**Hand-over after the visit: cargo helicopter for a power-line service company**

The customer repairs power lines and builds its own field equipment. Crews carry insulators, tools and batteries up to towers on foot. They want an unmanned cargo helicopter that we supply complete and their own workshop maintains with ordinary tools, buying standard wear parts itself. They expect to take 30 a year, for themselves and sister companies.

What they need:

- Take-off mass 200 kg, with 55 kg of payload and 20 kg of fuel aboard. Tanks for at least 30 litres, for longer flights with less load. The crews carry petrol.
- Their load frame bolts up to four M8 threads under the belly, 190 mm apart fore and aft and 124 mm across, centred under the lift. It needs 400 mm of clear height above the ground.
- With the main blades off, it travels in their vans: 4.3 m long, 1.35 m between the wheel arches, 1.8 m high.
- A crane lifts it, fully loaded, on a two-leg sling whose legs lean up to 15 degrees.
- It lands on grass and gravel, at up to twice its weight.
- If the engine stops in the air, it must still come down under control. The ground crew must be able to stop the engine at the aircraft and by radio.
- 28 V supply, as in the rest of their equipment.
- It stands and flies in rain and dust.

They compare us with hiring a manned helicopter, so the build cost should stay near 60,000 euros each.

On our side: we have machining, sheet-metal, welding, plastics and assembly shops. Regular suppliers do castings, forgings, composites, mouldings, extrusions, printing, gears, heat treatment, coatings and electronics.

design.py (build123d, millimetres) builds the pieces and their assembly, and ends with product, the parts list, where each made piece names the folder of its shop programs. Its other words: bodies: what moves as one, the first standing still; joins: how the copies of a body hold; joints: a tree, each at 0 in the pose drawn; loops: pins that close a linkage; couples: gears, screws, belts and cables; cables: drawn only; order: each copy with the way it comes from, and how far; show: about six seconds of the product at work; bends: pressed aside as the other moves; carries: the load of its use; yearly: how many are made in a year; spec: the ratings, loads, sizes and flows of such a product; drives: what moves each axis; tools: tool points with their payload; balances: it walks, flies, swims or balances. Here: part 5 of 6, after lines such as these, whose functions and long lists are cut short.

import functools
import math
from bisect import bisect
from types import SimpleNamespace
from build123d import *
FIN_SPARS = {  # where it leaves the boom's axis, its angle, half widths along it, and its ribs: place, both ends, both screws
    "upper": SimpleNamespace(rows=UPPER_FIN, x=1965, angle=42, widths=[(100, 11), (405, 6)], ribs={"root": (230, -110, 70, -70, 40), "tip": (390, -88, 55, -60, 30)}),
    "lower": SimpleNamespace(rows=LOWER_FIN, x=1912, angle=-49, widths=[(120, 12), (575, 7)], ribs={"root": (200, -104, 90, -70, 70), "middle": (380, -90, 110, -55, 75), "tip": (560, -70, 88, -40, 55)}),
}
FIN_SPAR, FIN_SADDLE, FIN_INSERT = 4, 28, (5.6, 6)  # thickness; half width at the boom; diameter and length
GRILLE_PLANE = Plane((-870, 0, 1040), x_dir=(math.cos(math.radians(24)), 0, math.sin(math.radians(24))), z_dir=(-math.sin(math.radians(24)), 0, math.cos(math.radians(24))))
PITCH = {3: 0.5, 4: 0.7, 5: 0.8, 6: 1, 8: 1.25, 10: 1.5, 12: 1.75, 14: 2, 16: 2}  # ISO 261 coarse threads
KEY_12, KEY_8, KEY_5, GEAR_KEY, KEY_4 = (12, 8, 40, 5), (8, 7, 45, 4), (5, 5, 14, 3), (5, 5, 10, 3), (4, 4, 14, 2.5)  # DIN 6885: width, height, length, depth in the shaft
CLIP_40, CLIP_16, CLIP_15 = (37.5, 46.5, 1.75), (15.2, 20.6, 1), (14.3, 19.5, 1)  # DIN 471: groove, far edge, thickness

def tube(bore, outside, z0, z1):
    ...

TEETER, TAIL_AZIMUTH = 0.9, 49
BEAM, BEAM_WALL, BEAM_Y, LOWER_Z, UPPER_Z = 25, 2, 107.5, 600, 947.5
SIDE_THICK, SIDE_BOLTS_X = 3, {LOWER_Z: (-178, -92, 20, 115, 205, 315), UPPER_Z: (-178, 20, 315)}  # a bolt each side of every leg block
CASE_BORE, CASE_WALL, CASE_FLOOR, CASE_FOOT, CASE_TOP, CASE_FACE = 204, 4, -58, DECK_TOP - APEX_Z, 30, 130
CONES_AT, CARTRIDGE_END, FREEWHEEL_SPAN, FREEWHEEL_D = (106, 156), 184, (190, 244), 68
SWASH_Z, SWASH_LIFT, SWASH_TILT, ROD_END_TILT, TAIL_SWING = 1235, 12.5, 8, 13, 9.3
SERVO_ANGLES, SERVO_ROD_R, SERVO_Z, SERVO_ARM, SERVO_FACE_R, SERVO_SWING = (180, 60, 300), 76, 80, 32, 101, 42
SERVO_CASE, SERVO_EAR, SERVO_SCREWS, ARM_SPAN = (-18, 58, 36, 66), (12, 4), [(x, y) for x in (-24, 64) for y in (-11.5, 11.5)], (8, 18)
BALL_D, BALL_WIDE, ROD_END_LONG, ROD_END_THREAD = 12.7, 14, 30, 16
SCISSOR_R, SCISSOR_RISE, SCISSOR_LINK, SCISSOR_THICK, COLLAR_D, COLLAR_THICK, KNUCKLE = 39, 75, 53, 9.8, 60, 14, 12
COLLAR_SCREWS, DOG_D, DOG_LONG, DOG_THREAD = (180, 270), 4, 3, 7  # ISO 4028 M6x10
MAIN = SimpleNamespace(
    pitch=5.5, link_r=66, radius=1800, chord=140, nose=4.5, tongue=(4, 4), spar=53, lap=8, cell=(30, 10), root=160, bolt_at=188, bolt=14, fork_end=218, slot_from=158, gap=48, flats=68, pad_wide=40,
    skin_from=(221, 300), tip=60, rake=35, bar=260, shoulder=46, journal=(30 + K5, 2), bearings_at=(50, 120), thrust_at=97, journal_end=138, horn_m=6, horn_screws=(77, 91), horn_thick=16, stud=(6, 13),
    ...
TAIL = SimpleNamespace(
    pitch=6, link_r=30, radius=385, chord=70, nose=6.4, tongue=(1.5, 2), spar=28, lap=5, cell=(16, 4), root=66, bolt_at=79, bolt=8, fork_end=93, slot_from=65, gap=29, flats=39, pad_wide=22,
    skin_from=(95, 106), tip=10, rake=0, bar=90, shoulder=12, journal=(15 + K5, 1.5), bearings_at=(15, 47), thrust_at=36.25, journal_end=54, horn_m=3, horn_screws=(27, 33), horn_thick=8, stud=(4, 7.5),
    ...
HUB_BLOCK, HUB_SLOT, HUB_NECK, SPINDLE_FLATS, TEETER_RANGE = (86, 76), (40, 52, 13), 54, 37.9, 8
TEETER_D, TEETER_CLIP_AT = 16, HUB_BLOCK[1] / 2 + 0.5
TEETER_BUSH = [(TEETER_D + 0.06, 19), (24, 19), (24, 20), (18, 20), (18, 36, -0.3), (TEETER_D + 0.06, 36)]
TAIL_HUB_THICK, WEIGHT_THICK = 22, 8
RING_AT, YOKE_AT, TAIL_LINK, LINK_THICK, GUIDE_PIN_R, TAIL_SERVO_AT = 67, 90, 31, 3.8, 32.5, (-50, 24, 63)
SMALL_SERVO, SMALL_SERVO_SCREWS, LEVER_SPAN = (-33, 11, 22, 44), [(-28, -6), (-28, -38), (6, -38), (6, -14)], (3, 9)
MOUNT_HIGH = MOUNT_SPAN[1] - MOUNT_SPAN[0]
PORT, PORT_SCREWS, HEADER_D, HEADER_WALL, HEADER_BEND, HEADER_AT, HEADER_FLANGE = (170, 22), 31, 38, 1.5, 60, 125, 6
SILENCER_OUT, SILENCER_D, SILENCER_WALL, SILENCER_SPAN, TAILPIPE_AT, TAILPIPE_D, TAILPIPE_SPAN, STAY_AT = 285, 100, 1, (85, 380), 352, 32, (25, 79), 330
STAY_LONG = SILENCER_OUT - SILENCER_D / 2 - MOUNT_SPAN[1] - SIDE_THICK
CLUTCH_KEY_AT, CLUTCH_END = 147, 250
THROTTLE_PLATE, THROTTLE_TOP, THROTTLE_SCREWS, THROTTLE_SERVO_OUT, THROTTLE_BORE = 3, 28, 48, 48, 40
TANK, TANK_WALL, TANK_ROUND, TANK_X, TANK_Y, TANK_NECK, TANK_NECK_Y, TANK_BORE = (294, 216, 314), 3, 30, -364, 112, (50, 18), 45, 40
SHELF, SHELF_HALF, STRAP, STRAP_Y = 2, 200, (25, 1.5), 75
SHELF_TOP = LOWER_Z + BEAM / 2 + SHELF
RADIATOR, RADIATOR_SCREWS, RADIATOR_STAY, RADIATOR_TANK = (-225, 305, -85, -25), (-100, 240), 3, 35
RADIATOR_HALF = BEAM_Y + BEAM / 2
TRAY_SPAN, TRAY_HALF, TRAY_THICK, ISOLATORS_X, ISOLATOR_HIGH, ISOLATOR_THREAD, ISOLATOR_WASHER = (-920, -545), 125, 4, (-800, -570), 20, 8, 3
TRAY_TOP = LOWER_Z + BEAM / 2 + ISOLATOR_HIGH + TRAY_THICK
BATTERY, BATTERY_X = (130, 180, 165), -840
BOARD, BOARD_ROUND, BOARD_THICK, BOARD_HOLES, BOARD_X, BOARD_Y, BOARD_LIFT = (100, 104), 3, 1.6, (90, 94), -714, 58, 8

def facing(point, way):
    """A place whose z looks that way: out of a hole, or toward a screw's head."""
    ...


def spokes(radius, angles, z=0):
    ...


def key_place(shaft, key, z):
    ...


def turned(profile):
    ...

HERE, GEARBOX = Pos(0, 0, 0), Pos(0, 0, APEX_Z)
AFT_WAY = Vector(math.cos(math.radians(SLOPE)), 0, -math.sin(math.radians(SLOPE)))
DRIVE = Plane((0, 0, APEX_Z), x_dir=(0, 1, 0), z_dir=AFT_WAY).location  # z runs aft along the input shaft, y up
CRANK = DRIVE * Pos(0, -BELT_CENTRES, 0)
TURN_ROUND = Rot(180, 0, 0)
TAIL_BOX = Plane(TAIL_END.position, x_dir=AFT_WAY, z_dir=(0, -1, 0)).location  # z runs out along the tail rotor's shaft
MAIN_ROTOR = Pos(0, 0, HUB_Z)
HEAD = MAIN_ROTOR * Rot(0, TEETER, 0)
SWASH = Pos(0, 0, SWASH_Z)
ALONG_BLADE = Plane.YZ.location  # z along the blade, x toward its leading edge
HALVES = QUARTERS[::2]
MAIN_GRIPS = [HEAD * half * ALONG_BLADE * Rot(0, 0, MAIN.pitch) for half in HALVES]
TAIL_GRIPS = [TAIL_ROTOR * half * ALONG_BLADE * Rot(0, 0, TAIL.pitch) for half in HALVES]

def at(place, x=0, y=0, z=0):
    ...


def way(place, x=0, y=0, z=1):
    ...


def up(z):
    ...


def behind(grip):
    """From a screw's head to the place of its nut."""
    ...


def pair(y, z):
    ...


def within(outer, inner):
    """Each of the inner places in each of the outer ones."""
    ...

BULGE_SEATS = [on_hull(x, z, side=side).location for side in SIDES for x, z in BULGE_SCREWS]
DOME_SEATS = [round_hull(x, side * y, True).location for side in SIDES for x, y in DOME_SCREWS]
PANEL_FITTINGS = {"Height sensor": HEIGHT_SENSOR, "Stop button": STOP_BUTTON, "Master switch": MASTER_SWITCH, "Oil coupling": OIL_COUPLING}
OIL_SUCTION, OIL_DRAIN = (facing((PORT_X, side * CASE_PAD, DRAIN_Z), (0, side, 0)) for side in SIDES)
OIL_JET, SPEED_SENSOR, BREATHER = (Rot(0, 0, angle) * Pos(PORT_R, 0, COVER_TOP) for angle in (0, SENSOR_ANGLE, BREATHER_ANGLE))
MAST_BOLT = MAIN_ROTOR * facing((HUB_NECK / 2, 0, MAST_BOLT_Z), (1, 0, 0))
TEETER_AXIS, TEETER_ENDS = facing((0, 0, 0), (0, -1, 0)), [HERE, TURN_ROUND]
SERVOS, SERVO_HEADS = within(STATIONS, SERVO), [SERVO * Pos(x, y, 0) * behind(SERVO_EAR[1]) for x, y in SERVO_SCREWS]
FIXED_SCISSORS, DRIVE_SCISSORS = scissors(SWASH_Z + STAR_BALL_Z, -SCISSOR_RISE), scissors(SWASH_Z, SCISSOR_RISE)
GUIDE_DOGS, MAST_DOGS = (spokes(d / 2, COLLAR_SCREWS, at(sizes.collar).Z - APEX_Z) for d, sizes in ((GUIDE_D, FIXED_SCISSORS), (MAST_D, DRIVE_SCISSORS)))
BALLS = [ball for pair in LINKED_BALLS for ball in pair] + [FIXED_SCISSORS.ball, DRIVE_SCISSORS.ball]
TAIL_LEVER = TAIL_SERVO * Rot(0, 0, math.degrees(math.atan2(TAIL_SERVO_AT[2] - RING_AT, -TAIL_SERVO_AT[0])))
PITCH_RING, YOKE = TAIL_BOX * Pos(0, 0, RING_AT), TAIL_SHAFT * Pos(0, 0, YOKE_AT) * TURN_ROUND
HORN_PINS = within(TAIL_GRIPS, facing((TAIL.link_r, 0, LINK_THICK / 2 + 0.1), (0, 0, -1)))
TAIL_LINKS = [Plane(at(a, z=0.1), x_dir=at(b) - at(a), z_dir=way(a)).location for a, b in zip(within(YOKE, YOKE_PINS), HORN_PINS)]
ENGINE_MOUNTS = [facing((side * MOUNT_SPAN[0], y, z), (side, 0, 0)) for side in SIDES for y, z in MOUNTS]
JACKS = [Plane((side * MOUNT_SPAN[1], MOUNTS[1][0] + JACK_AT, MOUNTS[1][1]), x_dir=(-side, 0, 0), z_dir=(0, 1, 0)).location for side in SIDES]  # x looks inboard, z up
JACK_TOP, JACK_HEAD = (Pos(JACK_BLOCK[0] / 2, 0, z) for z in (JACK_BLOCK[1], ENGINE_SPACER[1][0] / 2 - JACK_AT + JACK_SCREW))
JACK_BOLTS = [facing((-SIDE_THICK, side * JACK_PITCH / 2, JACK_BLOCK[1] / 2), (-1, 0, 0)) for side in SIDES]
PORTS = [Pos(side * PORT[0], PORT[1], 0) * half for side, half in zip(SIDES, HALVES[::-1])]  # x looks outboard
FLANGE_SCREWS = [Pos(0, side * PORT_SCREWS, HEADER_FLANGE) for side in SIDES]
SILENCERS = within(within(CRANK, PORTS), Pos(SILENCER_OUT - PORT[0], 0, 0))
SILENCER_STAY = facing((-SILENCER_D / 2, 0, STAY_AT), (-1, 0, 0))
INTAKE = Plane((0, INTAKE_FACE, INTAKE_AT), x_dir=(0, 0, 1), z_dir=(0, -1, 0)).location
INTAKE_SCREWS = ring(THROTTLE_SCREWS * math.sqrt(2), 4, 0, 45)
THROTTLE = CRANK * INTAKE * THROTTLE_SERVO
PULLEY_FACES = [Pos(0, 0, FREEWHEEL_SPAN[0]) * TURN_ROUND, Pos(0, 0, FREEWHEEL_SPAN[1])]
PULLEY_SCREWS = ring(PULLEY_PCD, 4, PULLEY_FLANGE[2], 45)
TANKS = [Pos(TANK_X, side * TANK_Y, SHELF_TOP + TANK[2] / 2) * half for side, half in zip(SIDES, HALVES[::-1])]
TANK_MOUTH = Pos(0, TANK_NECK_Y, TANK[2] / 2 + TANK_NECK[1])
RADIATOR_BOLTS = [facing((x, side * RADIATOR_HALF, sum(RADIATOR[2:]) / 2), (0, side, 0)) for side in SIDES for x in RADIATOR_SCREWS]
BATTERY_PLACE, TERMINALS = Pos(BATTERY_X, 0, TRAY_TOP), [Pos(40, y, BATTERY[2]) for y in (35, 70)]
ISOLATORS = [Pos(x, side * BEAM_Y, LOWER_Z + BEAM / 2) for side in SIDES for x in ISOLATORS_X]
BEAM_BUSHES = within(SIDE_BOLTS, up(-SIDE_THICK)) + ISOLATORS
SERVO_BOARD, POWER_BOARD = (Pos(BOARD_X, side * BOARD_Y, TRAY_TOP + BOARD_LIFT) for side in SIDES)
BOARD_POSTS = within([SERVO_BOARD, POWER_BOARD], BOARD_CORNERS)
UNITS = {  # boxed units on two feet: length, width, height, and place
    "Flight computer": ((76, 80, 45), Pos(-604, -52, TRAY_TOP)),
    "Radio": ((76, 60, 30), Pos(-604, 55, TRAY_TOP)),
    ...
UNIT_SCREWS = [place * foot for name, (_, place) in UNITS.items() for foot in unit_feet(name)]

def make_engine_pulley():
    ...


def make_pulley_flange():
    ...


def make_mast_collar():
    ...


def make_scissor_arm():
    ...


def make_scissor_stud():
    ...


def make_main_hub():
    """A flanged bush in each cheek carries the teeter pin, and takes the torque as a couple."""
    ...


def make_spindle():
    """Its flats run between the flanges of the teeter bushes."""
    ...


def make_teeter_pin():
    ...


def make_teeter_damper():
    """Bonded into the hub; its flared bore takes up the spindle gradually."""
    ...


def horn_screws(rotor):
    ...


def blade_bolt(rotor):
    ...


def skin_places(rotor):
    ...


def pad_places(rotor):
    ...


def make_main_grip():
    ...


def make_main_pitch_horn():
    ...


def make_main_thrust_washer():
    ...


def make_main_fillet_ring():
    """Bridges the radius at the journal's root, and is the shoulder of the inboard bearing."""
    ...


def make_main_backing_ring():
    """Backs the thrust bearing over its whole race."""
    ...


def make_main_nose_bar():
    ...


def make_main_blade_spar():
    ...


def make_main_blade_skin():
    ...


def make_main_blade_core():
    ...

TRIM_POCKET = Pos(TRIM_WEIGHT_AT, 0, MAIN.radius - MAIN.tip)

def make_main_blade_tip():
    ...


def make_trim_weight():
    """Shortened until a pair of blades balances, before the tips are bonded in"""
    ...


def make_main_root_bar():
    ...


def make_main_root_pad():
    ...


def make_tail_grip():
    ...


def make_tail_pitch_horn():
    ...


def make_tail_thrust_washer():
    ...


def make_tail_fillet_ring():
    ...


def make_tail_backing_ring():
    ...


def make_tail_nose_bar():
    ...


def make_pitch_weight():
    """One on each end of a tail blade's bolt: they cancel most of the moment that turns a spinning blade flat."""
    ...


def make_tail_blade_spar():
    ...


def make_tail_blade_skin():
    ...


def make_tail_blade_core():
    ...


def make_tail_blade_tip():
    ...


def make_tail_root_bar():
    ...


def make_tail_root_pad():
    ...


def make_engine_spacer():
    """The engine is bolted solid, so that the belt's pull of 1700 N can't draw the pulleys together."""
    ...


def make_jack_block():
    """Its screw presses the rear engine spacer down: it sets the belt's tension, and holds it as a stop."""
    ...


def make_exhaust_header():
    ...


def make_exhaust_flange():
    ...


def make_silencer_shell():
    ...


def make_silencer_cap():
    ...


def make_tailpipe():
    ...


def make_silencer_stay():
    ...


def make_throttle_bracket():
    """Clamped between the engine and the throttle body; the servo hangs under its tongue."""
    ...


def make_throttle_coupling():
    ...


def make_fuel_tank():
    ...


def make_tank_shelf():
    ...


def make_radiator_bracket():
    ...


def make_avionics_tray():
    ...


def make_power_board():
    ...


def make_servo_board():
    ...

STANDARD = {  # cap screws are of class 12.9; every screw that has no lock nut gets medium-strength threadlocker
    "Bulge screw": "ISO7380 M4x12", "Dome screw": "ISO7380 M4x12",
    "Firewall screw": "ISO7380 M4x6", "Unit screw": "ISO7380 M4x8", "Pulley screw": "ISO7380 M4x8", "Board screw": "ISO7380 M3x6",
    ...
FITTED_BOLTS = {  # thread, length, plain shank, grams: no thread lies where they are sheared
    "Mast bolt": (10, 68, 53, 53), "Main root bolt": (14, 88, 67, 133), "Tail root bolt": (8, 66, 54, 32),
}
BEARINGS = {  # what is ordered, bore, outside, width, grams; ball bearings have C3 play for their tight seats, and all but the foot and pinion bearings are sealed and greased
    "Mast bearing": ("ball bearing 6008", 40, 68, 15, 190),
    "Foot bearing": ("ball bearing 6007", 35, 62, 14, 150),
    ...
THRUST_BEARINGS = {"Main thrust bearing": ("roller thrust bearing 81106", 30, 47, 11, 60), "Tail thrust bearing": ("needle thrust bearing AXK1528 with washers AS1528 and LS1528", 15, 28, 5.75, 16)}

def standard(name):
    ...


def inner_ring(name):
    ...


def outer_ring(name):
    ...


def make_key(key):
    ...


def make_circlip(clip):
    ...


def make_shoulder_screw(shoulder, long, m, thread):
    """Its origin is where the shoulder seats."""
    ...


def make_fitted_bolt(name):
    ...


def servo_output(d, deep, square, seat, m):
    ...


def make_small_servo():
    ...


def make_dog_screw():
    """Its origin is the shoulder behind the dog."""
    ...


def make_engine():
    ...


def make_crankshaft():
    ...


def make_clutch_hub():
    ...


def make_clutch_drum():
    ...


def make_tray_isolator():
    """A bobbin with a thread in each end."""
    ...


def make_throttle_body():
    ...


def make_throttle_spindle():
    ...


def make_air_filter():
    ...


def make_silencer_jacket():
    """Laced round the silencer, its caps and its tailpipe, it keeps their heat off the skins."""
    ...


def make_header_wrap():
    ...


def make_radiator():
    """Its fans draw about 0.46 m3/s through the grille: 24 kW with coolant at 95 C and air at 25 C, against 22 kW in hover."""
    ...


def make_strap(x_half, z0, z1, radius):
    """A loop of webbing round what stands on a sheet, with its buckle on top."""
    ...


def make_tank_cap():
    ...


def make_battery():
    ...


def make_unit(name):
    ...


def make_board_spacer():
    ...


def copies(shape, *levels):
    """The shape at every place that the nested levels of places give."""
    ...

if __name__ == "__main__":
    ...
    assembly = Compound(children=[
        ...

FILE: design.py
        DRIVE_SCISSORS.collar * make_mast_collar(),  # Mast collar-1
        *copies(make_dog_screw(), GEARBOX, GUIDE_DOGS + MAST_DOGS),  # Collar set screw
        *copies(make_scissor_arm(), [FIXED_SCISSORS.arm, DRIVE_SCISSORS.arm]),  # Scissor arm
        *copies(make_scissor_stud(), [FIXED_SCISSORS.stud, DRIVE_SCISSORS.stud]),  # Scissor stud
        *copies(make_shoulder_screw(8, SCISSOR_THICK + 0.2, 6, 11), FIXED_SCISSORS.pivots + DRIVE_SCISSORS.pivots),  # Scissor screw
        MAIN_ROTOR * make_main_hub(),  # Main hub-1
        *copies(make_fitted_bolt("Mast bolt"), MAST_BOLT),  # Mast bolt
        *copies(standard("Mast nut"), MAST_BOLT, behind(HUB_NECK)),  # Mast nut
        HEAD * TEETER_AXIS * make_teeter_pin(),  # Teeter pin-1
        *copies(make_circlip(CLIP_16), HEAD * TEETER_AXIS, TEETER_ENDS, up(TEETER_CLIP_AT + 0.05)),  # Teeter circlip
        HEAD * ALONG_BLADE * make_spindle(),  # Spindle-1
        *copies(turned(TEETER_BUSH), MAIN_ROTOR * TEETER_AXIS, TEETER_ENDS),  # Teeter bush
        *copies(make_teeter_damper(), MAIN_ROTOR, HALVES, ALONG_BLADE),  # Teeter damper
        *copies(make_main_grip(), MAIN_GRIPS),  # Main grip
        *copies(make_main_pitch_horn(), MAIN_GRIPS),  # Main pitch horn
        *copies(make_main_blade_spar(), MAIN_GRIPS),  # Main blade spar
        *copies(make_main_nose_bar(), MAIN_GRIPS),  # Main nose bar
        *copies(make_main_blade_core(), MAIN_GRIPS),  # Main blade core
        *copies(make_main_blade_tip(), MAIN_GRIPS),  # Main blade tip
        *copies(make_trim_weight(), MAIN_GRIPS, TRIM_POCKET),  # Trim weight
        *copies(make_main_root_bar(), MAIN_GRIPS),  # Main root bar
        *copies(make_main_blade_skin(), MAIN_GRIPS, skin_places(MAIN)),  # Main blade skin
        *copies(make_main_root_pad(), MAIN_GRIPS, pad_places(MAIN)),  # Main root pad
        *copies(standard("Main horn screw"), MAIN_GRIPS, horn_screws(MAIN)),  # Main horn screw
        *copies(make_fitted_bolt("Main root bolt"), MAIN_GRIPS, blade_bolt(MAIN)),  # Main root bolt
        *copies(standard("Main root nut"), MAIN_GRIPS, blade_bolt(MAIN), behind(MAIN.flats)),  # Main root nut
        *copies(inner_ring("Main grip bearing"), MAIN_GRIPS, [up(z) for z in MAIN.bearings_at]),  # Main grip bearing inner
        *copies(outer_ring("Main grip bearing"), MAIN_GRIPS, [up(z) for z in MAIN.bearings_at]),  # Main grip bearing outer
        *copies(inner_ring("Main thrust bearing"), MAIN_GRIPS, up(MAIN.thrust_at)),  # Main thrust bearing inner
        *copies(outer_ring("Main thrust bearing"), MAIN_GRIPS, up(MAIN.thrust_at)),  # Main thrust bearing outer
        *copies(make_main_fillet_ring(), MAIN_GRIPS),  # Main fillet ring
        *copies(make_main_backing_ring(), MAIN_GRIPS),  # Main backing ring
        *copies(make_main_thrust_washer(), MAIN_GRIPS, up(MAIN.journal_end)),  # Main thrust washer
        *copies(standard("Main spindle bolt"), MAIN_GRIPS, up(MAIN.journal_end + MAIN.washer[-1][1])),  # Main spindle bolt
        *copies(make_tail_grip(), TAIL_GRIPS),  # Tail grip
        *copies(make_tail_pitch_horn(), TAIL_GRIPS),  # Tail pitch horn
        *copies(make_tail_blade_spar(), TAIL_GRIPS),  # Tail blade spar
        *copies(make_tail_nose_bar(), TAIL_GRIPS),  # Tail nose bar
        *copies(make_tail_blade_core(), TAIL_GRIPS),  # Tail blade core
        *copies(make_tail_blade_tip(), TAIL_GRIPS),  # Tail blade tip
        *copies(make_tail_root_bar(), TAIL_GRIPS),  # Tail root bar
        *copies(make_tail_blade_skin(), TAIL_GRIPS, skin_places(TAIL)),  # Tail blade skin
        *copies(make_tail_root_pad(), TAIL_GRIPS, pad_places(TAIL)),  # Tail root pad
        *copies(standard("Tail horn screw"), TAIL_GRIPS, horn_screws(TAIL)),  # Tail horn screw
        *copies(make_pitch_weight(), TAIL_GRIPS, blade_bolt(TAIL), [HERE, behind(TAIL.flats)]),  # Pitch weight
        *copies(make_fitted_bolt("Tail root bolt"), TAIL_GRIPS, blade_bolt(TAIL), up(WEIGHT_THICK)),  # Tail root bolt
        *copies(standard("Tail root nut"), TAIL_GRIPS, blade_bolt(TAIL), behind(TAIL.flats + WEIGHT_THICK)),  # Tail root nut
        *copies(inner_ring("Tail grip bearing"), TAIL_GRIPS, [up(z) for z in TAIL.bearings_at]),  # Tail grip bearing inner
        *copies(outer_ring("Tail grip bearing"), TAIL_GRIPS, [up(z) for z in TAIL.bearings_at]),  # Tail grip bearing outer
        *copies(inner_ring("Tail thrust bearing"), TAIL_GRIPS, up(TAIL.thrust_at)),  # Tail thrust bearing inner
        *copies(outer_ring("Tail thrust bearing"), TAIL_GRIPS, up(TAIL.thrust_at)),  # Tail thrust bearing outer
        *copies(make_tail_fillet_ring(), TAIL_GRIPS),  # Tail fillet ring
        *copies(make_tail_backing_ring(), TAIL_GRIPS),  # Tail backing ring
        *copies(make_tail_thrust_washer(), TAIL_GRIPS, up(TAIL.journal_end)),  # Tail thrust washer
        *copies(standard("Tail spindle bolt"), TAIL_GRIPS, up(TAIL.journal_end + TAIL.washer[-1][1])),  # Tail spindle bolt
        CRANK * make_engine(),  # Engine-1
        CRANK * make_crankshaft(),  # Crankshaft-1
        CRANK * make_clutch_hub(),  # Clutch hub-1
        CRANK * make_clutch_drum(),  # Clutch drum-1
        CRANK * make_engine_pulley(),  # Engine pulley-1
        CRANK * key_place(30, KEY_8, CLUTCH_KEY_AT) * make_key(KEY_8),  # Clutch key-1
        *copies(standard("Clutch bolt"), CRANK, up(CLUTCH_END)),  # Clutch bolt
        CRANK * key_place(40, KEY_12, sum(FREEWHEEL_SPAN) / 2) * make_key(KEY_12),  # Pulley key-1
        CRANK * up(FREEWHEEL_SPAN[1] + 0.05) * make_circlip(CLIP_40),  # Pulley circlip-1
        *copies(make_pulley_flange(), CRANK, PULLEY_FACES),  # Pulley flange
        *copies(standard("Pulley screw"), CRANK, PULLEY_FACES, PULLEY_SCREWS),  # Pulley screw
        *copies(make_engine_spacer(), CRANK, ENGINE_MOUNTS),  # Engine spacer
        *copies(standard("Mount washer"), CRANK, ENGINE_MOUNTS, up(MOUNT_HIGH + SIDE_THICK)),  # Mount washer
        *copies(standard("Mount screw"), CRANK, ENGINE_MOUNTS, up(MOUNT_HIGH + SIDE_THICK + 1.6)),  # Mount screw
        *copies(make_jack_block(), CRANK, JACKS),  # Jack block
        *copies(standard("Jack bolt"), CRANK, JACKS, JACK_BOLTS),  # Jack bolt
        *copies(standard("Jack screw"), CRANK, JACKS, JACK_HEAD),  # Jack screw
        *copies(standard("Jack nut"), CRANK, JACKS, JACK_TOP),  # Jack nut
        *copies(make_exhaust_flange(), CRANK, PORTS),  # Exhaust flange
        *copies(make_exhaust_header(), CRANK, PORTS),  # Exhaust header
        *copies(standard("Exhaust screw"), CRANK, PORTS, FLANGE_SCREWS),  # Exhaust screw
        *copies(make_silencer_shell(), SILENCERS),  # Silencer shell
        *copies(make_silencer_cap(), SILENCERS, [up(SILENCER_SPAN[0] - SILENCER_WALL), up(SILENCER_SPAN[1])]),  # Silencer cap
        *copies(make_tailpipe(), SILENCERS, spokes(0, [0], TAILPIPE_AT)),  # Tailpipe
        *copies(make_silencer_jacket(), SILENCERS),  # Silencer jacket
        *copies(make_header_wrap(), CRANK, PORTS),  # Header wrap
        *copies(make_silencer_stay(), SILENCERS, SILENCER_STAY),  # Silencer stay
        *copies(standard("Stay screw"), SILENCERS, SILENCER_STAY, up(STAY_LONG + SIDE_THICK)),  # Stay screw
        CRANK * INTAKE * make_throttle_bracket(),  # Throttle bracket-1
        CRANK * INTAKE * make_throttle_body(),  # Throttle body-1
        *copies(standard("Throttle screw"), CRANK * INTAKE, INTAKE_SCREWS, up(THROTTLE_TOP)),  # Throttle screw
        CRANK * INTAKE * up(THROTTLE_TOP) * make_air_filter(),  # Air filter-1
        THROTTLE * make_throttle_spindle(),  # Throttle spindle-1
        THROTTLE * make_throttle_coupling(),  # Throttle coupling-1
        THROTTLE * make_small_servo(),  # Throttle servo-1
        THROTTLE * servo_output(8, 8, 5, LEVER_SPAN, 3),  # Throttle servo output-1
        Pos(TANK_X, 0, SHELF_TOP - SHELF) * make_tank_shelf(),  # Tank shelf-1
        *copies(make_fuel_tank(), TANKS),  # Fuel tank
        *copies(make_tank_cap(), TANKS, TANK_MOUTH),  # Tank cap
        *copies(make_strap(TANK[0] / 2, -SHELF, TANK[2], TANK_ROUND), Pos(TANK_X, 0, 0), pair(STRAP_Y, SHELF_TOP)),  # Tank strap
        GRILLE_PLANE.location * make_radiator(),  # Radiator-1
        *copies(make_radiator_bracket(), pair(RADIATOR_HALF + RADIATOR_STAY / 2, 0), Plane.XZ.offset(-RADIATOR_STAY / 2).location),  # Radiator bracket
        *copies(standard("Radiator screw"), GRILLE_PLANE.location, RADIATOR_BOLTS, up(RADIATOR_STAY)),  # Radiator screw
        up(TRAY_TOP - TRAY_THICK) * make_avionics_tray(),  # Avionics tray-1
        *copies(make_tray_isolator(), ISOLATORS),  # Tray isolator
        *copies(turned(tube(6.4, 17, 0, ISOLATOR_WASHER)), ISOLATORS, behind(BEAM)),  # Isolator washer
        *copies(standard("Isolator screw"), ISOLATORS, behind(BEAM + ISOLATOR_WASHER)),  # Isolator screw
        *copies(standard("Tray screw"), ISOLATORS, up(ISOLATOR_HIGH + TRAY_THICK)),  # Tray screw
        BATTERY_PLACE * make_battery(),  # Battery-1
        BATTERY_PLACE * make_strap(BATTERY[0] / 2, -TRAY_THICK, BATTERY[2], 5),  # Battery strap-1
        POWER_BOARD * make_power_board(),  # Power board-1
        SERVO_BOARD * make_servo_board(),  # Servo board-1
        *copies(make_board_spacer(), BOARD_POSTS),  # Board spacer
        *copies(standard("Board screw"), BOARD_POSTS, up(BOARD_THICK)),  # Board screw
        UNITS["Flight computer"][1] * make_unit("Flight computer"),  # Flight computer-1
        UNITS["Radio"][1] * make_unit("Radio"),  # Radio-1
        UNITS["Engine controller"][1] * make_unit("Engine controller"),  # Engine controller-1
        UNITS["Fuel pump"][1] * make_unit("Fuel pump"),  # Fuel pump-1
        UNITS["Fuel valve"][1] * make_unit("Fuel valve"),  # Fuel valve-1
        UNITS["Satellite aerial"][1] * make_unit("Satellite aerial"),  # Satellite aerial-1
        UNITS["Compass"][1] * make_unit("Compass"),  # Compass-1
        UNITS["Oil pump"][1] * make_unit("Oil pump"),  # Oil pump-1
        UNITS["Oil cooler"][1] * make_unit("Oil cooler"),  # Oil cooler-1
        *copies(standard("Unit screw"), UNIT_SCREWS),  # Unit screw
    ])


# ---------------------------------------------------------------- the list of pieces

AL_6061, AL_7075, AL_5052, STEEL, GEAR_STEEL, STAINLESS = "aluminium 6061-T6", "aluminium 7075-T6", "aluminium 5052-H32", "alloy steel 42CrMo4", "case-hardening steel 16MnCr5", "stainless steel 304"
WHITE, BLACK, BARE, DARK = "#e9edf7 paint", "#1c1d21 paint", "aluminium", "black anodised aluminium"
HANDS, ENDS = ("Left", "Right"), ("Front", "Rear")
LEG_NAMES = [f"{end} {hand.lower()}" for end in ENDS for hand in HANDS]
FIN_RIBS = {name: ", ".join(f"{name.title()} {rib} fin rib" for rib in spar.ribs) for name, spar in FIN_SPARS.items()}
MADE = [  # material, finish, pieces
    ("ASA", WHITE, "Left cowl, Right cowl, Left body skin, Right body skin, Left tail skin, Right tail skin, Mast dome"),
    ("ASA", WHITE, ", ".join(f"{name} {half} fairing" for name in LEG_NAMES for half in ("outer", "inner"))),
    ("ASA", "black plastic", "Grille, Inlet baffle, Avionics roof, Avionics wall"),
    ("PC", WHITE, "Left bulge, Right bulge"),
    ("PA12", "black plastic", "Front leg rib, Rear leg rib, Main blade tip, Tail blade tip, Cable comb, " + ", ".join(FIN_RIBS.values())),
    ("HDPE", "#e8e2cf plastic", "Fuel tank"),
    ("foam", "#e6dfc4 plastic", "Main blade core, Tail blade core"),
    ("rubber NBR", "black rubber", "Teeter damper"),
    ("FR4", "green plastic", "Power board, Servo board"),
    (AL_6061, WHITE, "Left skid, Right skid"),
    (AL_6061, BLACK, "Main blade spar, Tail blade spar"),
    (AL_5052, BLACK, "Main blade skin, Tail blade skin"),
    (AL_5052, BARE, "Front frame, Firewall frame, Rear frame, Boom frame, Middle former, Tail former, Tank shelf, Avionics tray, Radiator bracket"),
    (AL_6061, BARE, "Lower beam, Upper beam, Deck, Side plate, Payload rail, Upper strut, Lower strut, Boom plate, Boom flange, Boom tube, Upper fin spar, Lower fin spar, "
                    "Front leg block, Rear leg block, Gearbox case, Gearbox cover, Pinion cartridge, Input pulley, Engine pulley, Pulley flange, Tail shaft, Hanger, "
                    "Servo bracket, Throttle bracket, Throttle coupling, Tail neck"),
    (AL_6061, DARK, "Tail case, Open cap, Closed cap, Tail servo plate, Main root pad, Tail root pad"),
    (AL_7075, DARK, "Main hub, Main grip, Tail grip, Main pitch horn, Tail pitch horn, Swash guide, Fixed ring, Ball retainer, Rotating ring, Guide collar, Mast collar, "
                    "Scissor arm, Servo arm, Tail lever, Pitch ring, Pitch yoke, Tail pitch link, Hoist post"),
    (AL_7075, BARE, "Hanger sleeve, Pin sleeve, Beam bush, Engine spacer, Jack block"),
    ("nickel silver", "nickel", "Main nose bar, Tail nose bar"),
    ("brass C360", "brass", "Trim weight"),
    ("phosphor bronze", "bronze", "Swash ball, Pitch slider"),
    (STEEL, "blackened steel", "Front cross tube, Rear cross tube, " + ", ".join(f"{name} spar" for name in LEG_NAMES)),
    (STEEL, "blackened steel", "Mast, Crown hub, Spindle, Tail hub, Tail output shaft, Shaft end, Seal sleeve, Cone spacer, Main thrust washer, Tail thrust washer, "
                               "Main fillet ring, Tail fillet ring, Main backing ring, Tail backing ring, Main root bar, Tail root bar, Pitch weight, Servo rod, Pitch rod, Scissor stud"),  # from bar that is bought hardened and tempered
    (GEAR_STEEL, "steel", "Crown gear, Pinion shaft, Tail input gear, Tail output gear, Teeter pin"),
    (STAINLESS, "stainless steel", "Firewall, Exhaust header, Exhaust flange, Silencer shell, Silencer cap, Tailpipe, Silencer stay, Pulley keeper, Cartridge shim"),
    (AL_6061, BARE, "Hoist bracket"),
]
ENGINE = "two-stroke flat twin petrol motor 41 kW (35 kW continuous) 6500 rpm, water-cooled, injected, with starter and regulated generator 28 V 1000 W"
FREEWHEEL = "sprag freewheel 25 x 68 x 54 with bearings, 290 Nm"
SKIN_SCREWS = ("Cowl screw", "Body screw", "Tail skin screw", "Fin screw")
CLUTCH, LARGE_SERVO, LITTLE_SERVO = "centrifugal clutch 90 Nm", "CAN servo actuator 28 V 60 W 16 Nm with absolute encoder", "CAN servo actuator 28 V 20 W 4 Nm with absolute encoder"
BOUGHT = {  # what is ordered, material, finish, grams
    "Engine": (ENGINE, "aluminium", BARE, 25800), "Crankshaft": (ENGINE, "steel", "steel", 1700),
    "Clutch hub": (CLUTCH, "steel", "steel", 1800), "Clutch drum": (CLUTCH, "steel", "blackened steel", 1400),
    "Throttle body": ("throttle body 40 mm", "aluminium", BARE, 220), "Throttle spindle": ("throttle body 40 mm", "brass", "brass", 35),
    "Air filter": ("clamp-on air filter 48 mm, steel gauze", "stainless steel", "stainless steel", 160),
    "Radiator": ("radiator 530 x 240 x 60 with filler cap, gasket and twin brushless fan 28 V 440 W", "aluminium", BLACK, 5200),
    "Oil pump": ("gear oil pump 28 V 40 W 3 l/min with filter and chip magnet", "aluminium", BARE, 520),
    "Oil cooler": ("oil-to-coolant plate cooler 60 W/K", "aluminium", BARE, 380),
    "Oil union": ("hose union M12x1.5 with sealing ring", "aluminium", BARE, 9), "Oil coupling": ("self-sealing bulkhead oil coupling M22x1", "aluminium", BARE, 40),
    "Master switch": ("battery master switch with key, 22 mm, 28 V 100 A, IP67", "PA6", "red plastic", 90),
    "Firewall seal": ("glass-cloth silicone baffle strip 16 x 2.5, 2.2 m", "silicone", "#a8442c rubber", 105),
    "Hose grommet": ("cable grommet 28 x 34 x 4.5", "silicone", "black rubber", 4), "Crown shim": ("shim DIN 988 40x50x0.5", "steel", "steel", 3),
    "Silencer jacket": ("aerogel exhaust wrap 5 mm in glass cloth, 650 C, with lacing wire", "fabric", "grey fabric", 150),
    "Header wrap": ("aerogel exhaust tape 4 mm in glass cloth, 650 C, with lacing wire", "fabric", "grey fabric", 25),
    "Freewheel inner": (FREEWHEEL, "steel", "steel", 300), "Freewheel outer": (FREEWHEEL, "steel", "steel", 750),
    "Belt": ("high-power timing belt HTD 8M-760-50, EPDM", "rubber EPDM", "black rubber", 210),
    "Disc coupling": ("disc coupling 15 x 15, 60 Nm, with clamp hubs", "aluminium", BARE, 170),
    "Tray isolator": ("vibration isolator 20 x 20 M6, two threads", "steel", "black rubber", 16),  # rubber between two steel ends
    "Isolator washer": ("washer DIN 7349 6.4x17x3", "steel", "zinc steel", 4.6),

    "Swash servo": (LARGE_SERVO, "aluminium", DARK, 610), "Swash servo output": (LARGE_SERVO, "steel", "steel", 40),
    "Tail servo": (LITTLE_SERVO, "aluminium", DARK, 125), "Tail servo output": (LITTLE_SERVO, "steel", "steel", 6),
    "Throttle servo": (LITTLE_SERVO, "aluminium", DARK, 125), "Throttle servo output": (LITTLE_SERVO, "steel", "steel", 6),
    "Rod end": ("rod end M6 female, ISO 12240-4, with two 2.5 mm spacers", "steel", "zinc steel", 17), "Rod end ball": ("rod end M6 female, ISO 12240-4, with two 2.5 mm spacers", "steel", "steel", 6),
    "Battery": ("LiFePO4 battery 25.6 V 20 Ah, IP67, with protection board and thermistor", "ABS", "#22406e plastic", 5200),
    "Flight computer": ("flight computer with IMU, barometer, GNSS receiver, CAN and stop contact, 28 V 8 W", "aluminium", "#a5281e paint", 330),
    "Radio": ("data link radio with aerial and latching stop contact, 28 V 12 W", "aluminium", DARK, 190),
    "Engine controller": ("engine controller with ignition, 28 V 50 W", "aluminium", BLACK, 420),
    "Fuel pump": ("fuel pump 28 V 40 W with filter and 3 bar regulator", "aluminium", BARE, 380),
    "Fuel valve": ("fuel shut-off solenoid valve 28 V 8 W", "brass", "brass", 240),
    "Fuel coupling": ("self-sealing bulkhead fuel coupling M22x1", "aluminium", BARE, 40),
    "Satellite aerial": ("active GNSS aerial 5 V 0.2 W", "ASA", "white plastic", 70),
    "Compass": ("CAN magnetometer 5 V 0.2 W", "ABS", "black plastic", 22),
    "Height sensor": ("radar altimeter 28 V 3 W, M22 stem", "ASA", "black plastic", 110),
    "Stop button": ("latching emergency stop button 22 mm, closing contact, 28 V 3 A, IP67", "PA6", "red plastic", 45),
    "Rotor speed sensor": ("gear tooth speed sensor M12x1, 5 V 0.1 W", "stainless steel", "stainless steel", 55),
    "Grommet": ("cable grommet 20 x 26 x 4.5", "silicone", "black rubber", 3),
    "Tail grommet": ("cable grommet 14 x 17 x 3", "rubber EPDM", "white rubber", 1),
    "Panel nut": ("panel nut M22x1", "PA6", "black plastic", 2),
    "Anchor nut": ("bond-on anchor nut M4", "stainless steel", "stainless steel", 2),
    "Lifting eye": ("lifting eye bolt DIN 580 M8", "steel", "blackened steel", 50),
    "Sight glass": ("oil sight glass M16x1.5", "brass", "brass", 28), "Breather": ("filler and breather plug M12x1", "brass", "brass", 22),
    "Tank cap": ("expanding tank stopper 40 mm with pick-up and vent", "rubber FKM", "black rubber", 70),
    "Tank strap": ("webbing strap 25 mm with cam buckle", "fabric", "black fabric", 70), "Battery strap": ("webbing strap 25 mm with cam buckle, short", "fabric", "black fabric", 45),
    "Board spacer": ("hexagon spacer M3x8, stud and thread", "brass", "brass", 2),
    "Mast seal": ("shaft seal DIN 3760 40x52x7", "rubber FKM", "black rubber", 12), "Pinion seal": ("shaft seal DIN 3760 32x47x7", "rubber FKM", "black rubber", 12),
    "Output seal": ("shaft seal DIN 3760 15x24x5", "rubber NBR", "black rubber", 3), "Mast plug": ("core plug DIN 443 26", "steel", "zinc steel", 8),
    "Mast circlip": ("circlip DIN 471 40x1.75", "spring steel", "blackened steel", 6), "Pulley circlip": ("circlip DIN 471 40x1.75", "spring steel", "blackened steel", 6),
    "Neck circlip": ("circlip DIN 471 15x1", "spring steel", "blackened steel", 1), "Swash circlip": ("snap ring for bores SB 100, 2.5 thick", "spring steel", "blackened steel", 20),
    "Teeter circlip": ("circlip DIN 471 16x1", "spring steel", "blackened steel", 1), "Collar set screw": ("dog-point set screw ISO 4028 M6x10", "steel", "blackened steel", 1.4),
    "Neck seal": ("shaft seal DIN 3760 15x26x7", "rubber FKM", "black rubber", 4), "Tail oil plug": ("magnetic drain plug M12x1.5", "steel", "zinc steel", 22),
    "Crown key": ("key DIN 6885 A 12x8x40", "steel", "steel", 28), "Pulley key": ("key DIN 6885 A 12x8x40", "steel", "steel", 28),
    "Freewheel key": ("key DIN 6885 A 8x7x45", "steel", "steel", 19), "Clutch key": ("key DIN 6885 A 8x7x45", "steel", "steel", 19),
    "Coupling key": ("key DIN 6885 A 5x5x14", "steel", "steel", 3), "Tail gear key": ("key DIN 6885 A 5x5x10", "steel", "steel", 1.8), "Tail hub key": ("key DIN 6885 A 4x4x14", "steel", "steel", 2),
    "Pinion nut": ("self-locking slotted nut KM4 M20x1", "steel", "steel", 20),
    "Teeter bush": ("PTFE-lined flanged plain bush 16x18x17", "bronze", "bronze", 9),
    "Lever screw": ("flanged button head screw M3x6", "steel", "blackened steel", 0.6), "Arm screw": ("flanged button head screw M5x10", "steel", "blackened steel", 3),
    "Ring screw": ("flanged button head screw M3x6", "steel", "blackened steel", 0.6),
    **{name: ("flanged button head screw M4x8", "stainless steel", WHITE, 1.5) for name in SKIN_SCREWS},
    "Fin insert": ("knurled heat-set insert M4x6", "brass", "brass", 0.8),
    "Link screw": ("shoulder screw 5x4 M4", "steel", "blackened steel", 3), "Scissor screw": ("shoulder screw 8x10 M6", "steel", "blackened steel", 12),
}
COUNTS = {
    2: "Hoist post, Hoist bracket, Lifting eye, Hoist nut, Front leg rib, Front leg block, Rear leg rib, Rear leg block, Lower beam, Upper beam, Payload rail, Side plate, Upper strut, Lower strut, "
       "Mast circlip, Mast bearing, Pinion bearing, Freewheel key, Shaft end, Pin sleeve, Boom dowel, Disc coupling, Neck bearing, Output bearing, Tail pitch link, Pitch rod, Scissor arm, Scissor stud, "
       "Teeter damper, Teeter bush, Teeter circlip, Trim weight, "
       "Crown shim, Jack block, Jack screw, Jack nut, Header wrap, Pulley flange, Exhaust flange, Exhaust header, Silencer shell, Silencer jacket, Ring screw, Tailpipe, Silencer stay, Stay screw, Fuel tank, Tank cap, Tank strap, Radiator bracket",
    3: "Oil union, Hanger, Hanger sleeve, Hanger bearing, Plate screw, Servo bracket, Swash servo, Swash servo output, Servo arm, Arm screw, Arm pinch screw, Servo rod",
    4: "Cowl screw, Dome screw, Skid bolt, Skid nut, Leg bolt, Deck bolt, Deck nut, Cartridge screw, Coupling key, Neck screw, Link screw, Collar set screw, Scissor screw, Engine spacer, "
       "Mount washer, Mount screw, Exhaust screw, Silencer cap, Throttle screw, Radiator screw, Tray isolator, Isolator washer, Isolator screw, Tray screw, Pitch weight, Shaft pin, Keeper screw, Jack bolt, Cable comb, Hose grommet, Hoist screw",
    5: "Panel nut", 7: "Grommet",
    6: "Boom bolt, Boom nut, Cover screw, Guide screw, Hanger screw, Bracket screw, Retainer screw",
    8: "Crown screw, Cap screw, Small servo screw, Pulley screw, Board spacer, Board screw",
    12: "Tail skin screw, Bulge screw, Servo screw, Rod end, Rod end ball, Rod end bolt, Lock nut",
    10: "Fin screw, Fin insert", 14: "Firewall screw", 16: "Anchor nut", 18: "Side bolt, Side nut, Unit screw", 22: "Beam bush", 24: "Body screw",
}
PER_BLADE = {1: "grip, pitch horn, blade spar, nose bar, blade core, blade tip, root bar, root bolt, root nut, fillet ring, thrust bearing, backing ring, thrust washer, spindle bolt", 2: "blade skin, root pad, horn screw, grip bearing"}
COUNT = {name: count for count, names in COUNTS.items() for name in names.split(", ")}
COUNT |= {f"{rotor} {name}": 2 * count for rotor in ("Main", "Tail") for count, names in PER_BLADE.items() for name in names.split(", ")}


def every(names, share=1, shares=1):
    """All copies of the pieces named, or one of several equal shares of them; a name with a number is that copy."""
    found = []
    for name in names.split(", "):
        count = COUNT.get(name.removesuffix(" inner").removesuffix(" outer"), 1) // shares
        found += [name] if name[-1].isdigit() or name[0] == "@" else [f"{name}-{(share - 1) * count + k + 1}" for k in range(count)]
    return found


def of(rotor, names):
    return ", ".join(f"{rotor} {name}" for name in names.split(", "))


def xyz(vector):
    return [round(value, 6) + 0 for value in Vector(vector)]


def female(d, z0, z1, places=(HERE,), pitch=None):
    return [{"male": False, "d": d, "pitch": pitch or PITCH[d], "from": xyz(at(place, z=z0)), "to": xyz(at(place, z=z1))} for place in places]


def male(d, z0, z1, pitch=None):
    return [thread | {"male": True} for thread in female(d, z0, z1, pitch=pitch)]


THREADS = {
    "Engine": female(8, 0, -16, ENGINE_MOUNTS) + female(8, -HEADER_FLANGE, -HEADER_FLANGE - 17, within(PORTS, FLANGE_SCREWS)) + female(6, 0, -15, within(INTAKE, INTAKE_SCREWS)),
    "Crankshaft": female(10, 174, 146), "Radiator": female(6, 0, -12, RADIATOR_BOLTS),
    "Tray isolator": female(6, 0, ISOLATOR_THREAD) + female(6, ISOLATOR_HIGH, ISOLATOR_HIGH - ISOLATOR_THREAD),
    **{name: male(m, -grip, -long) for name, (m, long, grip, _) in FITTED_BOLTS.items()},
    "Swash servo output": female(5, ARM_SPAN[1], ARM_SPAN[1] - 12.5), "Tail servo output": female(3, LEVER_SPAN[1], LEVER_SPAN[1] - 7.5),
    "Rod end": female(6, ROD_END_LONG, ROD_END_LONG - ROD_END_THREAD),
    **{name: male(22, 0, -14, 1) for name in [*PANEL_FITTINGS, "Fuel coupling"]}, "Panel nut": female(22, 0, 5, pitch=1),
    "Rotor speed sensor": male(12, 0, -10, 1), "Breather": male(12, 0, -6, 1), "Sight glass": male(16, 0, -10, 1.5), "Oil union": male(12, 0, -9, 1.5),
    "Tail oil plug": male(12, 0, -10, 1.5), "Collar set screw": male(6, DOG_THREAD, 0), "Fin insert": female(4, 0, -FIN_INSERT[1]), **{name: male(4, 0, -8) for name in SKIN_SCREWS},
    "Anchor nut": female(4, 0, 6), "Lifting eye": male(8, 0, -13), "Pinion nut": female(20, 0, 6, pitch=1),
    "Board spacer": male(3, -BOARD_LIFT, -BOARD_LIFT - 5) + female(3, 0, -6),
    "Lever screw": male(3, 0, -6), "Ring screw": male(3, 0, -6), "Arm screw": male(5, 0, -10), "Link screw": male(4, 0, -6), "Scissor screw": male(6, 0, -11),
}


def list_pieces():
    pieces = {name: {"folder": name.lower().replace(" ", "_"), "material": material, "finish": finish} for material, finish, names in MADE for name in names.split(", ")}
    pieces |= {name: {"bought": order} for name, order in STANDARD.items()}
    pieces |= {name: dict(zip(("bought", "material", "finish", "grams"), row)) for name, row in BOUGHT.items()}
    for name, (m, long, grip, grams) in FITTED_BOLTS.items():
        pieces[name] = {"bought": f"close-tolerance aircraft bolt M{m}x{long}, plain for {grip}, 1100 MPa", "material": "alloy steel", "finish": "zinc steel", "grams": grams}
    for name, (order, *_, grams) in (BEARINGS | THRUST_BEARINGS).items():
        pieces |= {f"{name} {half}": {"bought": order, "material": "bearing steel", "finish": "steel", "grams": grams * share} for half, share in (("inner", 0.25), ("outer", 0.75))}
    for name, piece in pieces.items():
        piece |= {"threads": THREADS[name]} if name in THREADS else {"flexible": True} if name.endswith("circlip") else {}
    return pieces


# ---------------------------------------------------------------- joins


def joined(how, *pairs):
    """Joins the copies of each pair of pieces, in their order."""
    joins = []
    for first, second in pairs:
        a, b = every(first), every(second)
        count = max(len(a), len(b))
        joins += [[a[k * len(a) // count], b[k * len(b) // count], how] for k in range(count)]
    return joins


JOINS = [
    *joined("weld",  # TIG
            ("Lower beam, Upper beam, Payload rail", "Firewall frame"), ("Lower beam, Upper beam", "Front frame"), ("Lower beam, Upper beam, Upper strut, Lower strut", "Rear frame"),
            ("Upper strut, Lower strut", "Boom plate"), ("Deck", "Upper beam"), ("Tank shelf", "Lower beam"), ("Radiator bracket", "Upper beam"), ("Radiator bracket", "Front frame"),
            ("Front leg block", "Lower beam"), ("Rear leg block", "Lower beam"), ("Payload rail", "Rear leg block"),
            ("Boom flange, Middle former, Tail former, Upper fin spar, Lower fin spar", "Boom tube"),
            ("Exhaust flange", "Exhaust header"), *((name, "Silencer shell") for name in ("Exhaust header", "Silencer cap", "Tailpipe", "Silencer stay"))),
    *joined("glue",  # methacrylate on the skins, epoxy in the blades, retaining compound on the sleeves, sealant round the tail's lead
            ("Left cowl", "Right cowl"), *((name, "Left cowl, Right cowl") for name in ("Grille", "Inlet baffle", "Avionics roof", "Avionics wall")),
            ("Firewall seal", "Firewall"), ("Hanger sleeve, Shaft end, Pin sleeve", "Tail shaft"), ("Teeter damper", "Main hub"), ("Cable comb", "Front frame, Rear frame"),
            *((f"Anchor nut-{k}", f"{HANDS[at(seat).Y > 0]} body skin") for k, seat in enumerate(BULGE_SEATS + DOME_SEATS, 1)),
            *((f"{name} outer fairing", f"{name} inner fairing") for name in LEG_NAMES),
            *((f"{end} left {half} fairing, {end} right {half} fairing", f"{end} leg rib") for end in ENDS for half in ("outer", "inner")),
            *((f"{end} leg rib", f"{end} left spar, {end} right spar") for end in ENDS),
            *((ribs, other) for name, ribs in FIN_RIBS.items() for other in (f"{name.title()} fin spar", "Left tail skin")),
            *((f"{rotor} {name}", f"{rotor} blade spar") for rotor in ("Main", "Tail") for name in ("root bar", "nose bar", "blade core", "blade skin", "blade tip", "root pad")),
            ("Main blade skin", "Main blade core"), ("Tail blade skin", "Tail blade core"), ("Trim weight", "Main blade tip"),
            *((f"{rotor} blade skin-{k}", f"{rotor} blade skin-{k + 1}") for rotor in ("Main", "Tail") for k in (1, 3)), ("Tail grommet", "Left tail skin")),
    *joined("press",
            ("Mast bearing inner, Foot bearing inner, Mast plug", "Mast"), ("Mast bearing outer", "Gearbox cover"), ("Foot bearing outer", "Gearbox case"), ("Mast seal", "Swash guide"),
            ("Pinion bearing inner", "Pinion shaft"), ("Pinion bearing outer, Pinion seal", "Pinion cartridge"), ("Freewheel outer", "Input pulley"), ("Shaft pin", "Shaft end"), ("Boom dowel", "Boom plate"),
            ("Hanger bearing inner", "Hanger sleeve"), ("Hanger bearing outer", "Hanger"), ("Neck bearing inner", "Tail input gear"), ("Neck bearing outer, Neck seal", "Tail neck"),
            ("Output bearing inner", "Tail output shaft"), ("Output bearing outer", "Open cap, Closed cap"), ("Output seal, Guide pin", "Open cap"),
            ("Ring pin, Slider bearing outer", "Pitch ring"), ("Slider bearing inner, Pitch yoke", "Pitch slider"),
            ("Swash bearing inner", "Fixed ring"), ("Swash bearing outer", "Rotating ring"), ("Teeter bush", "Main hub"), ("Teeter pin", "Spindle"), ("Fin insert", ", ".join(FIN_RIBS.values())),
            ("Tank cap", "Fuel tank"),  # its own screw spreads it in the neck
            *((f"Beam bush-{k}", f"{'Upper' if at(seat).Z > TRAY_TOP else 'Lower'} beam-{1 + (at(seat).Y > 0)}") for k, seat in enumerate(BEAM_BUSHES, 1)),
            ("Main grip bearing outer", "Main grip"), ("Tail grip bearing outer", "Tail grip"), ("Main grip bearing inner", "Spindle"), ("Tail grip bearing inner", "Tail hub")),
    *joined("clamp", ("Air filter", "Throttle body"), ("Disc coupling", "Shaft end"), ("Disc coupling", "Pinion shaft, Tail input gear"),  # by their own hose clip and hub screws
            ("Servo arm", "Swash servo output"), ("Tail lever", "Tail servo output")),
    *joined("tie", ("Tank strap", "Fuel tank"), ("Tank strap", "Tank shelf"), ("Battery strap", "Battery, Avionics tray"),  # drawn tight in cam buckles
            ("Silencer jacket", "Silencer shell"), ("Header wrap", "Exhaust header")),
    *joined("snap", ("Mast circlip", "Mast"), ("Pulley circlip", "Clutch drum"), ("Neck circlip", "Tail input gear"), ("Swash circlip", "Rotating ring"), ("Teeter circlip", "Teeter pin")),
]

# ---------------------------------------------------------------- the mechanism

BODIES, JOINTS, LOOPS = {"airframe": ["Firewall frame-1"]}, [], []


def moves(body, members, on, kind, place, limits=None, name=None, **more):
    """A body, and the joint that carries it; the joint's axis is the z of its place."""
    BODIES[body] = members
    JOINTS.append({"name": name or body, "type": kind, "on": on, "moves": body, "at": xyz(at(place)), "axis": xyz(way(place))} | ({"range": limits} if limits else {}) | more)


def balls(*numbers):
    return [f"Rod end {name}-{k}" for k in numbers for name in ("ball", "bolt")]


def rod_ends(*numbers):
    return [f"{name}-{k}" for k in numbers for name in ("Rod end", "Lock nut")]


def ball_loop(body, other, number):
    LOOPS.append({"between": [body, other], "type": "ball", "at": xyz(at(BALLS[number - 1])), "axis": xyz(way(BALLS[number - 1]))})


ON_SPINDLE = "fillet ring, grip bearing inner, thrust bearing inner, backing ring, thrust washer, spindle bolt"
ON_GRIP = "grip, pitch horn, horn screw, blade spar, nose bar, blade core, blade skin, blade tip, root bar, root pad, root bolt, root nut, grip bearing outer, thrust bearing outer"
moves("main rotor", every("Mast, Crown hub, Crown gear, Crown key, Crown screw, Mast circlip, Mast bearing inner, Foot bearing inner, Mast collar, Collar set screw-3, Collar set screw-4, "
                          "Scissor screw-3, Main hub, Mast bolt, Mast nut, Mast plug, Teeter bush, Teeter damper"), "airframe", "hinge", GEARBOX)
moves("spindle", every("Spindle, Teeter pin, Teeter circlip, " + of("Main", ON_SPINDLE)), "main rotor", "hinge", MAIN_ROTOR * facing((0, 0, 0), (0, 1, 0)), [-TEETER_RANGE - TEETER, TEETER_RANGE - TEETER], "teeter")
moves("input shaft", every("Pinion shaft, Pinion bearing inner, Cone spacer, Seal sleeve, Sleeve O-ring, Freewheel inner, Freewheel key-1, Pinion nut, Disc coupling, Coupling key, Shaft end, Shaft pin, Pin sleeve, "
                           "Tail shaft, Hanger sleeve, Hanger bearing inner, Tail input gear, Neck bearing inner, Neck circlip"), "airframe", "hinge", DRIVE * up(CASE_FACE))
moves("input pulley", every("Freewheel outer, Freewheel key-2, Input pulley, Pulley keeper, Keeper screw"), "input shaft", "hinge", DRIVE * up(sum(FREEWHEEL_SPAN) / 2),
      name="freewheel", holds_by=every("Freewheel inner, Freewheel outer"))  # its sprags lock one way: the rotors overrun a stopped engine
moves("crankshaft", every("Crankshaft, Clutch hub, Clutch key, Clutch bolt"), "airframe", "hinge", CRANK)
moves("clutch drum", every("Clutch drum, Engine pulley, Pulley key, Pulley circlip, Pulley flange, Pulley screw"), "crankshaft", "hinge", CRANK * up(sum(FREEWHEEL_SPAN) / 2),
      name="clutch", holds_by=every("Clutch hub, Clutch drum"))  # its shoes grip above idle: the engine starts with the rotors still
moves("throttle", every("Throttle servo output, Throttle coupling, Throttle spindle"), "airframe", "hinge", THROTTLE, [0, 80])
moves("tail rotor", every("Tail output shaft, Tail output gear, Tail gear key, Output bearing inner, Tail hub, Tail hub key, Tail hub washer, Tail hub nut, " + of("Tail", ON_SPINDLE)),
      "airframe", "hinge", TAIL_BOX * TURN_ROUND)
moves("swash ball", every("Swash ball"), "airframe", "slide", SWASH, [-SWASH_LIFT, SWASH_LIFT], "collective")
moves("fixed ring", every("Fixed ring, Ball retainer, Retainer screw, Swash bearing inner") + balls(2, 4, 6, 11), "swash ball", "ball", SWASH,
      {"tilt": [-SWASH_TILT, SWASH_TILT], "lean": [-SWASH_TILT, SWASH_TILT], "turn": [-4, 4]}, "cyclic")
moves("rotating ring", every("Rotating ring, Swash bearing outer, Swash circlip") + balls(7, 9, 12), "fixed ring", "hinge", SWASH)
for k, servo in enumerate(SERVOS, 1):
    moves(f"swash servo {k}", every("Swash servo output, Servo arm, Arm screw, Arm pinch screw", k, 3) + balls(2 * k - 1), "airframe", "hinge", servo, [-SERVO_SWING, SERVO_SWING])
    moves(f"servo link {k}", [f"Servo rod-{k}", *rod_ends(2 * k - 1, 2 * k)], f"swash servo {k}", "ball", BALLS[2 * k - 2], {"tilt": [-ROD_END_TILT, ROD_END_TILT], "lean": [-ROD_END_TILT, ROD_END_TILT], "turn": [-60, 60]})
    ball_loop(f"servo link {k}", "fixed ring", 2 * k)
for k, (name, sizes, carrier, plate) in enumerate((("fixed", FIXED_SCISSORS, "airframe", "fixed ring"), ("drive", DRIVE_SCISSORS, "main rotor", "rotating ring")), 1):
    moves(f"{name} scissor arm", [f"Scissor arm-{k}"], carrier, "hinge", sizes.pivots[0], [-35, 35])
    moves(f"{name} scissor link", [f"Scissor stud-{k}", f"Scissor screw-{2 * k}", *rod_ends(10 + k)], f"{name} scissor arm", "hinge", sizes.pivots[1], [-60, 60])
    ball_loop(f"{name} scissor link", plate, 10 + k)
moves("tail servo", every("Tail servo output, Tail lever, Lever screw, Lever pinch screw"), "airframe", "hinge", TAIL_LEVER, [-TAIL_SWING, TAIL_SWING])
moves("pitch ring", every("Pitch ring, Ring pin, Ring screw, Slider bearing outer"), "airframe", "slide", PITCH_RING, [-8.5, 8.5])
moves("pitch slider", every("Pitch slider, Pitch yoke, Slider bearing inner, Link screw-1, Link screw-2"), "pitch ring", "hinge", PITCH_RING * TURN_ROUND)
LOOPS.append({"between": ["tail servo", "pitch ring"], "type": "slot", "at": xyz(at(PITCH_RING, y=TAIL_SERVO_AT[1] + sum(LEVER_SPAN) / 2)), "axis": xyz(way(TAIL_LEVER)), "along": xyz(way(TAIL_LEVER, 1, 0, 0))})
for k in (1, 2):
    moves(f"main blade {k}", every(of("Main", ON_GRIP) + ", Trim weight", k, 2) + balls(6 + 2 * k), "spindle", "hinge", MAIN_GRIPS[k - 1] * up(MAIN.thrust_at), [-20, 20], f"main pitch {k}")
    moves(f"pitch link {k}", [f"Pitch rod-{k}", *rod_ends(5 + 2 * k, 6 + 2 * k)], "rotating ring", "ball", BALLS[4 + 2 * k], {axis: [-ROD_END_TILT, ROD_END_TILT] for axis in ("tilt", "lean", "turn")})
    ball_loop(f"pitch link {k}", f"main blade {k}", 6 + 2 * k)
    moves(f"tail blade {k}", every(of("Tail", ON_GRIP) + ", Pitch weight", k, 2) + [f"Link screw-{2 + k}"], "tail rotor", "hinge", TAIL_GRIPS[k - 1] * up(TAIL.thrust_at), [-17, 17], f"tail pitch {k}")
    moves(f"tail link {k}", [f"Tail pitch link-{k}"], "pitch slider", "hinge", TAIL_LINKS[k - 1], [-6, 6])
    LOOPS.append({"between": [f"tail link {k}", f"tail blade {k}"], "at": xyz(at(HORN_PINS[k - 1], z=LINK_THICK / 2)), "axis": xyz(way(HORN_PINS[k - 1]))})

# ---------------------------------------------------------------- order of assembly

UP, DOWN, AHEAD, ASTERN, LEFT, RIGHT = (Vector(v) for v in ((0, 0, 1), (0, 0, -1), (-1, 0, 0), (1, 0, 0), (0, -1, 0), (0, 1, 0)))


def put(names, side=None, travel=40, share=1, shares=1):
    """One step: the copies come from that side."""
    return [{"put": every(names, share, shares)} | ({"from": xyz(side), "travel": travel} if side is not None else {})]


def lead(names, *moves):
    """One step round corners: the moves run from the copies' place outward."""
    return [{"put": every(names), "path": [xyz(move) for move in moves]}]


def screw(name, places, travel=40, first=1):
    """Each copy comes along the z of its place; those that come the same way share a step."""
    steps = {}
    for k, place in enumerate(places, first):
        steps.setdefault(tuple(xyz(way(place))), []).append(f"{name}-{k}")
    return [{"put": names, "from": list(side), "travel": travel} for side, names in steps.items()]


def stack(names, side, travel=40, share=1, shares=1):
    """One after the other, all from one side; the two rings of a bearing come together."""
    return [step for name in names.split(", ") for step in put(rings(name) if "bearing" in name else name, side, travel, share, shares)]


def rings(name):
    name, dash, number = name.partition("-")
    return f"{name} inner{dash}{number}, {name} outer{dash}{number}"


def group(name, steps, side, travel):
    """What is built aside and then put on as one."""
    return [{"group": name, "steps": steps}] + put("@" + name, side, travel)


def unit_screws(*names):
    return ", ".join(f"Unit screw-{2 * list(UNITS).index(name) + k}" for name in names for k in (1, 2))


def weld_airframe():
    steps = put("Firewall frame") + stack("Firewall, Firewall screw", AHEAD) + put("Lower beam, Upper beam", AHEAD, 620) + put("Front frame", AHEAD, 470) + screw("Beam bush", BEAM_BUSHES, 300)
    steps += put("Rear frame", ASTERN) + put("Deck", UP, 320) + put("Front leg block-1", RIGHT, 30) + put("Front leg block-2", LEFT, 30) + put("Rear leg block", DOWN, 180)
    steps += put("Payload rail", ASTERN, 640) + put("Upper strut, Lower strut", ASTERN) + put("Boom plate", ASTERN) + put("Tank shelf", LEFT, 480) + put("Radiator bracket", AHEAD, 320)
    steps += put("Firewall seal", AHEAD, 640) + put("Grommet, Hose grommet", ASTERN, 20) + lead("Cable comb", UP * 12.5, AHEAD * 60, UP * 300)
    return steps + put("Oil pump, Oil cooler", AHEAD) + put(unit_screws("Oil pump", "Oil cooler"), AHEAD)


def fit_gearbox():
    crown = put("Crown hub") + stack("Crown gear, Crown screw", UP, 60)
    mast = put("Mast") + put("Crown shim-1", DOWN, 80) + put("Crown key", ASTERN) + group("crown", crown, DOWN, 80) + stack("Crown shim-2, Mast circlip-1, Foot bearing, Mast plug", DOWN)
    housing = put("Pinion cartridge") + stack("Cartridge shim, Cartridge O-ring, Pinion bearing-1", -AFT_WAY)
    pinion = put("Pinion shaft") + group("cartridge", housing, AFT_WAY, 190) + stack("Cone spacer, Pinion bearing-2, Seal sleeve, Sleeve O-ring, Pinion seal", AFT_WAY, 170)
    pulley = put(rings("Freewheel")) + put("Freewheel key-2", RIGHT) + put("Input pulley", -AFT_WAY, 80) + stack("Pulley keeper, Keeper screw", AFT_WAY)
    steps = put("Gearbox case") + group("mast", mast, UP, 120) + group("pinion", pinion, AFT_WAY, 90) + put("Cartridge screw", AFT_WAY, 170)
    steps += group("cover", put("Gearbox cover") + put("Cover O-ring", DOWN), UP, 380) + stack("Cover screw, Mast bearing-1, Mast bearing-2, Mast circlip-2, Guide O-ring", UP, 380)
    steps += group("guide", put("Swash guide") + put("Mast seal", DOWN), UP, 330) + put("Guide screw, Breather, Rotor speed sensor", UP, 420) + put("Sight glass", RIGHT)
    steps += screw("Oil union", [OIL_SUCTION, OIL_DRAIN, OIL_JET]) + put("Freewheel key-1", RIGHT) + group("input pulley", pulley, AFT_WAY, 110) + put("Pinion nut", AFT_WAY, 50) + put("Coupling key-1", RIGHT)
    steps += stack("Hoist bracket, Hoist screw", LEFT, 40, 1, 2) + stack("Hoist bracket, Hoist screw", RIGHT, 40, 2, 2)
    return group("main gearbox", steps, UP, 340) + put("Deck bolt", UP) + put("Deck nut", DOWN)
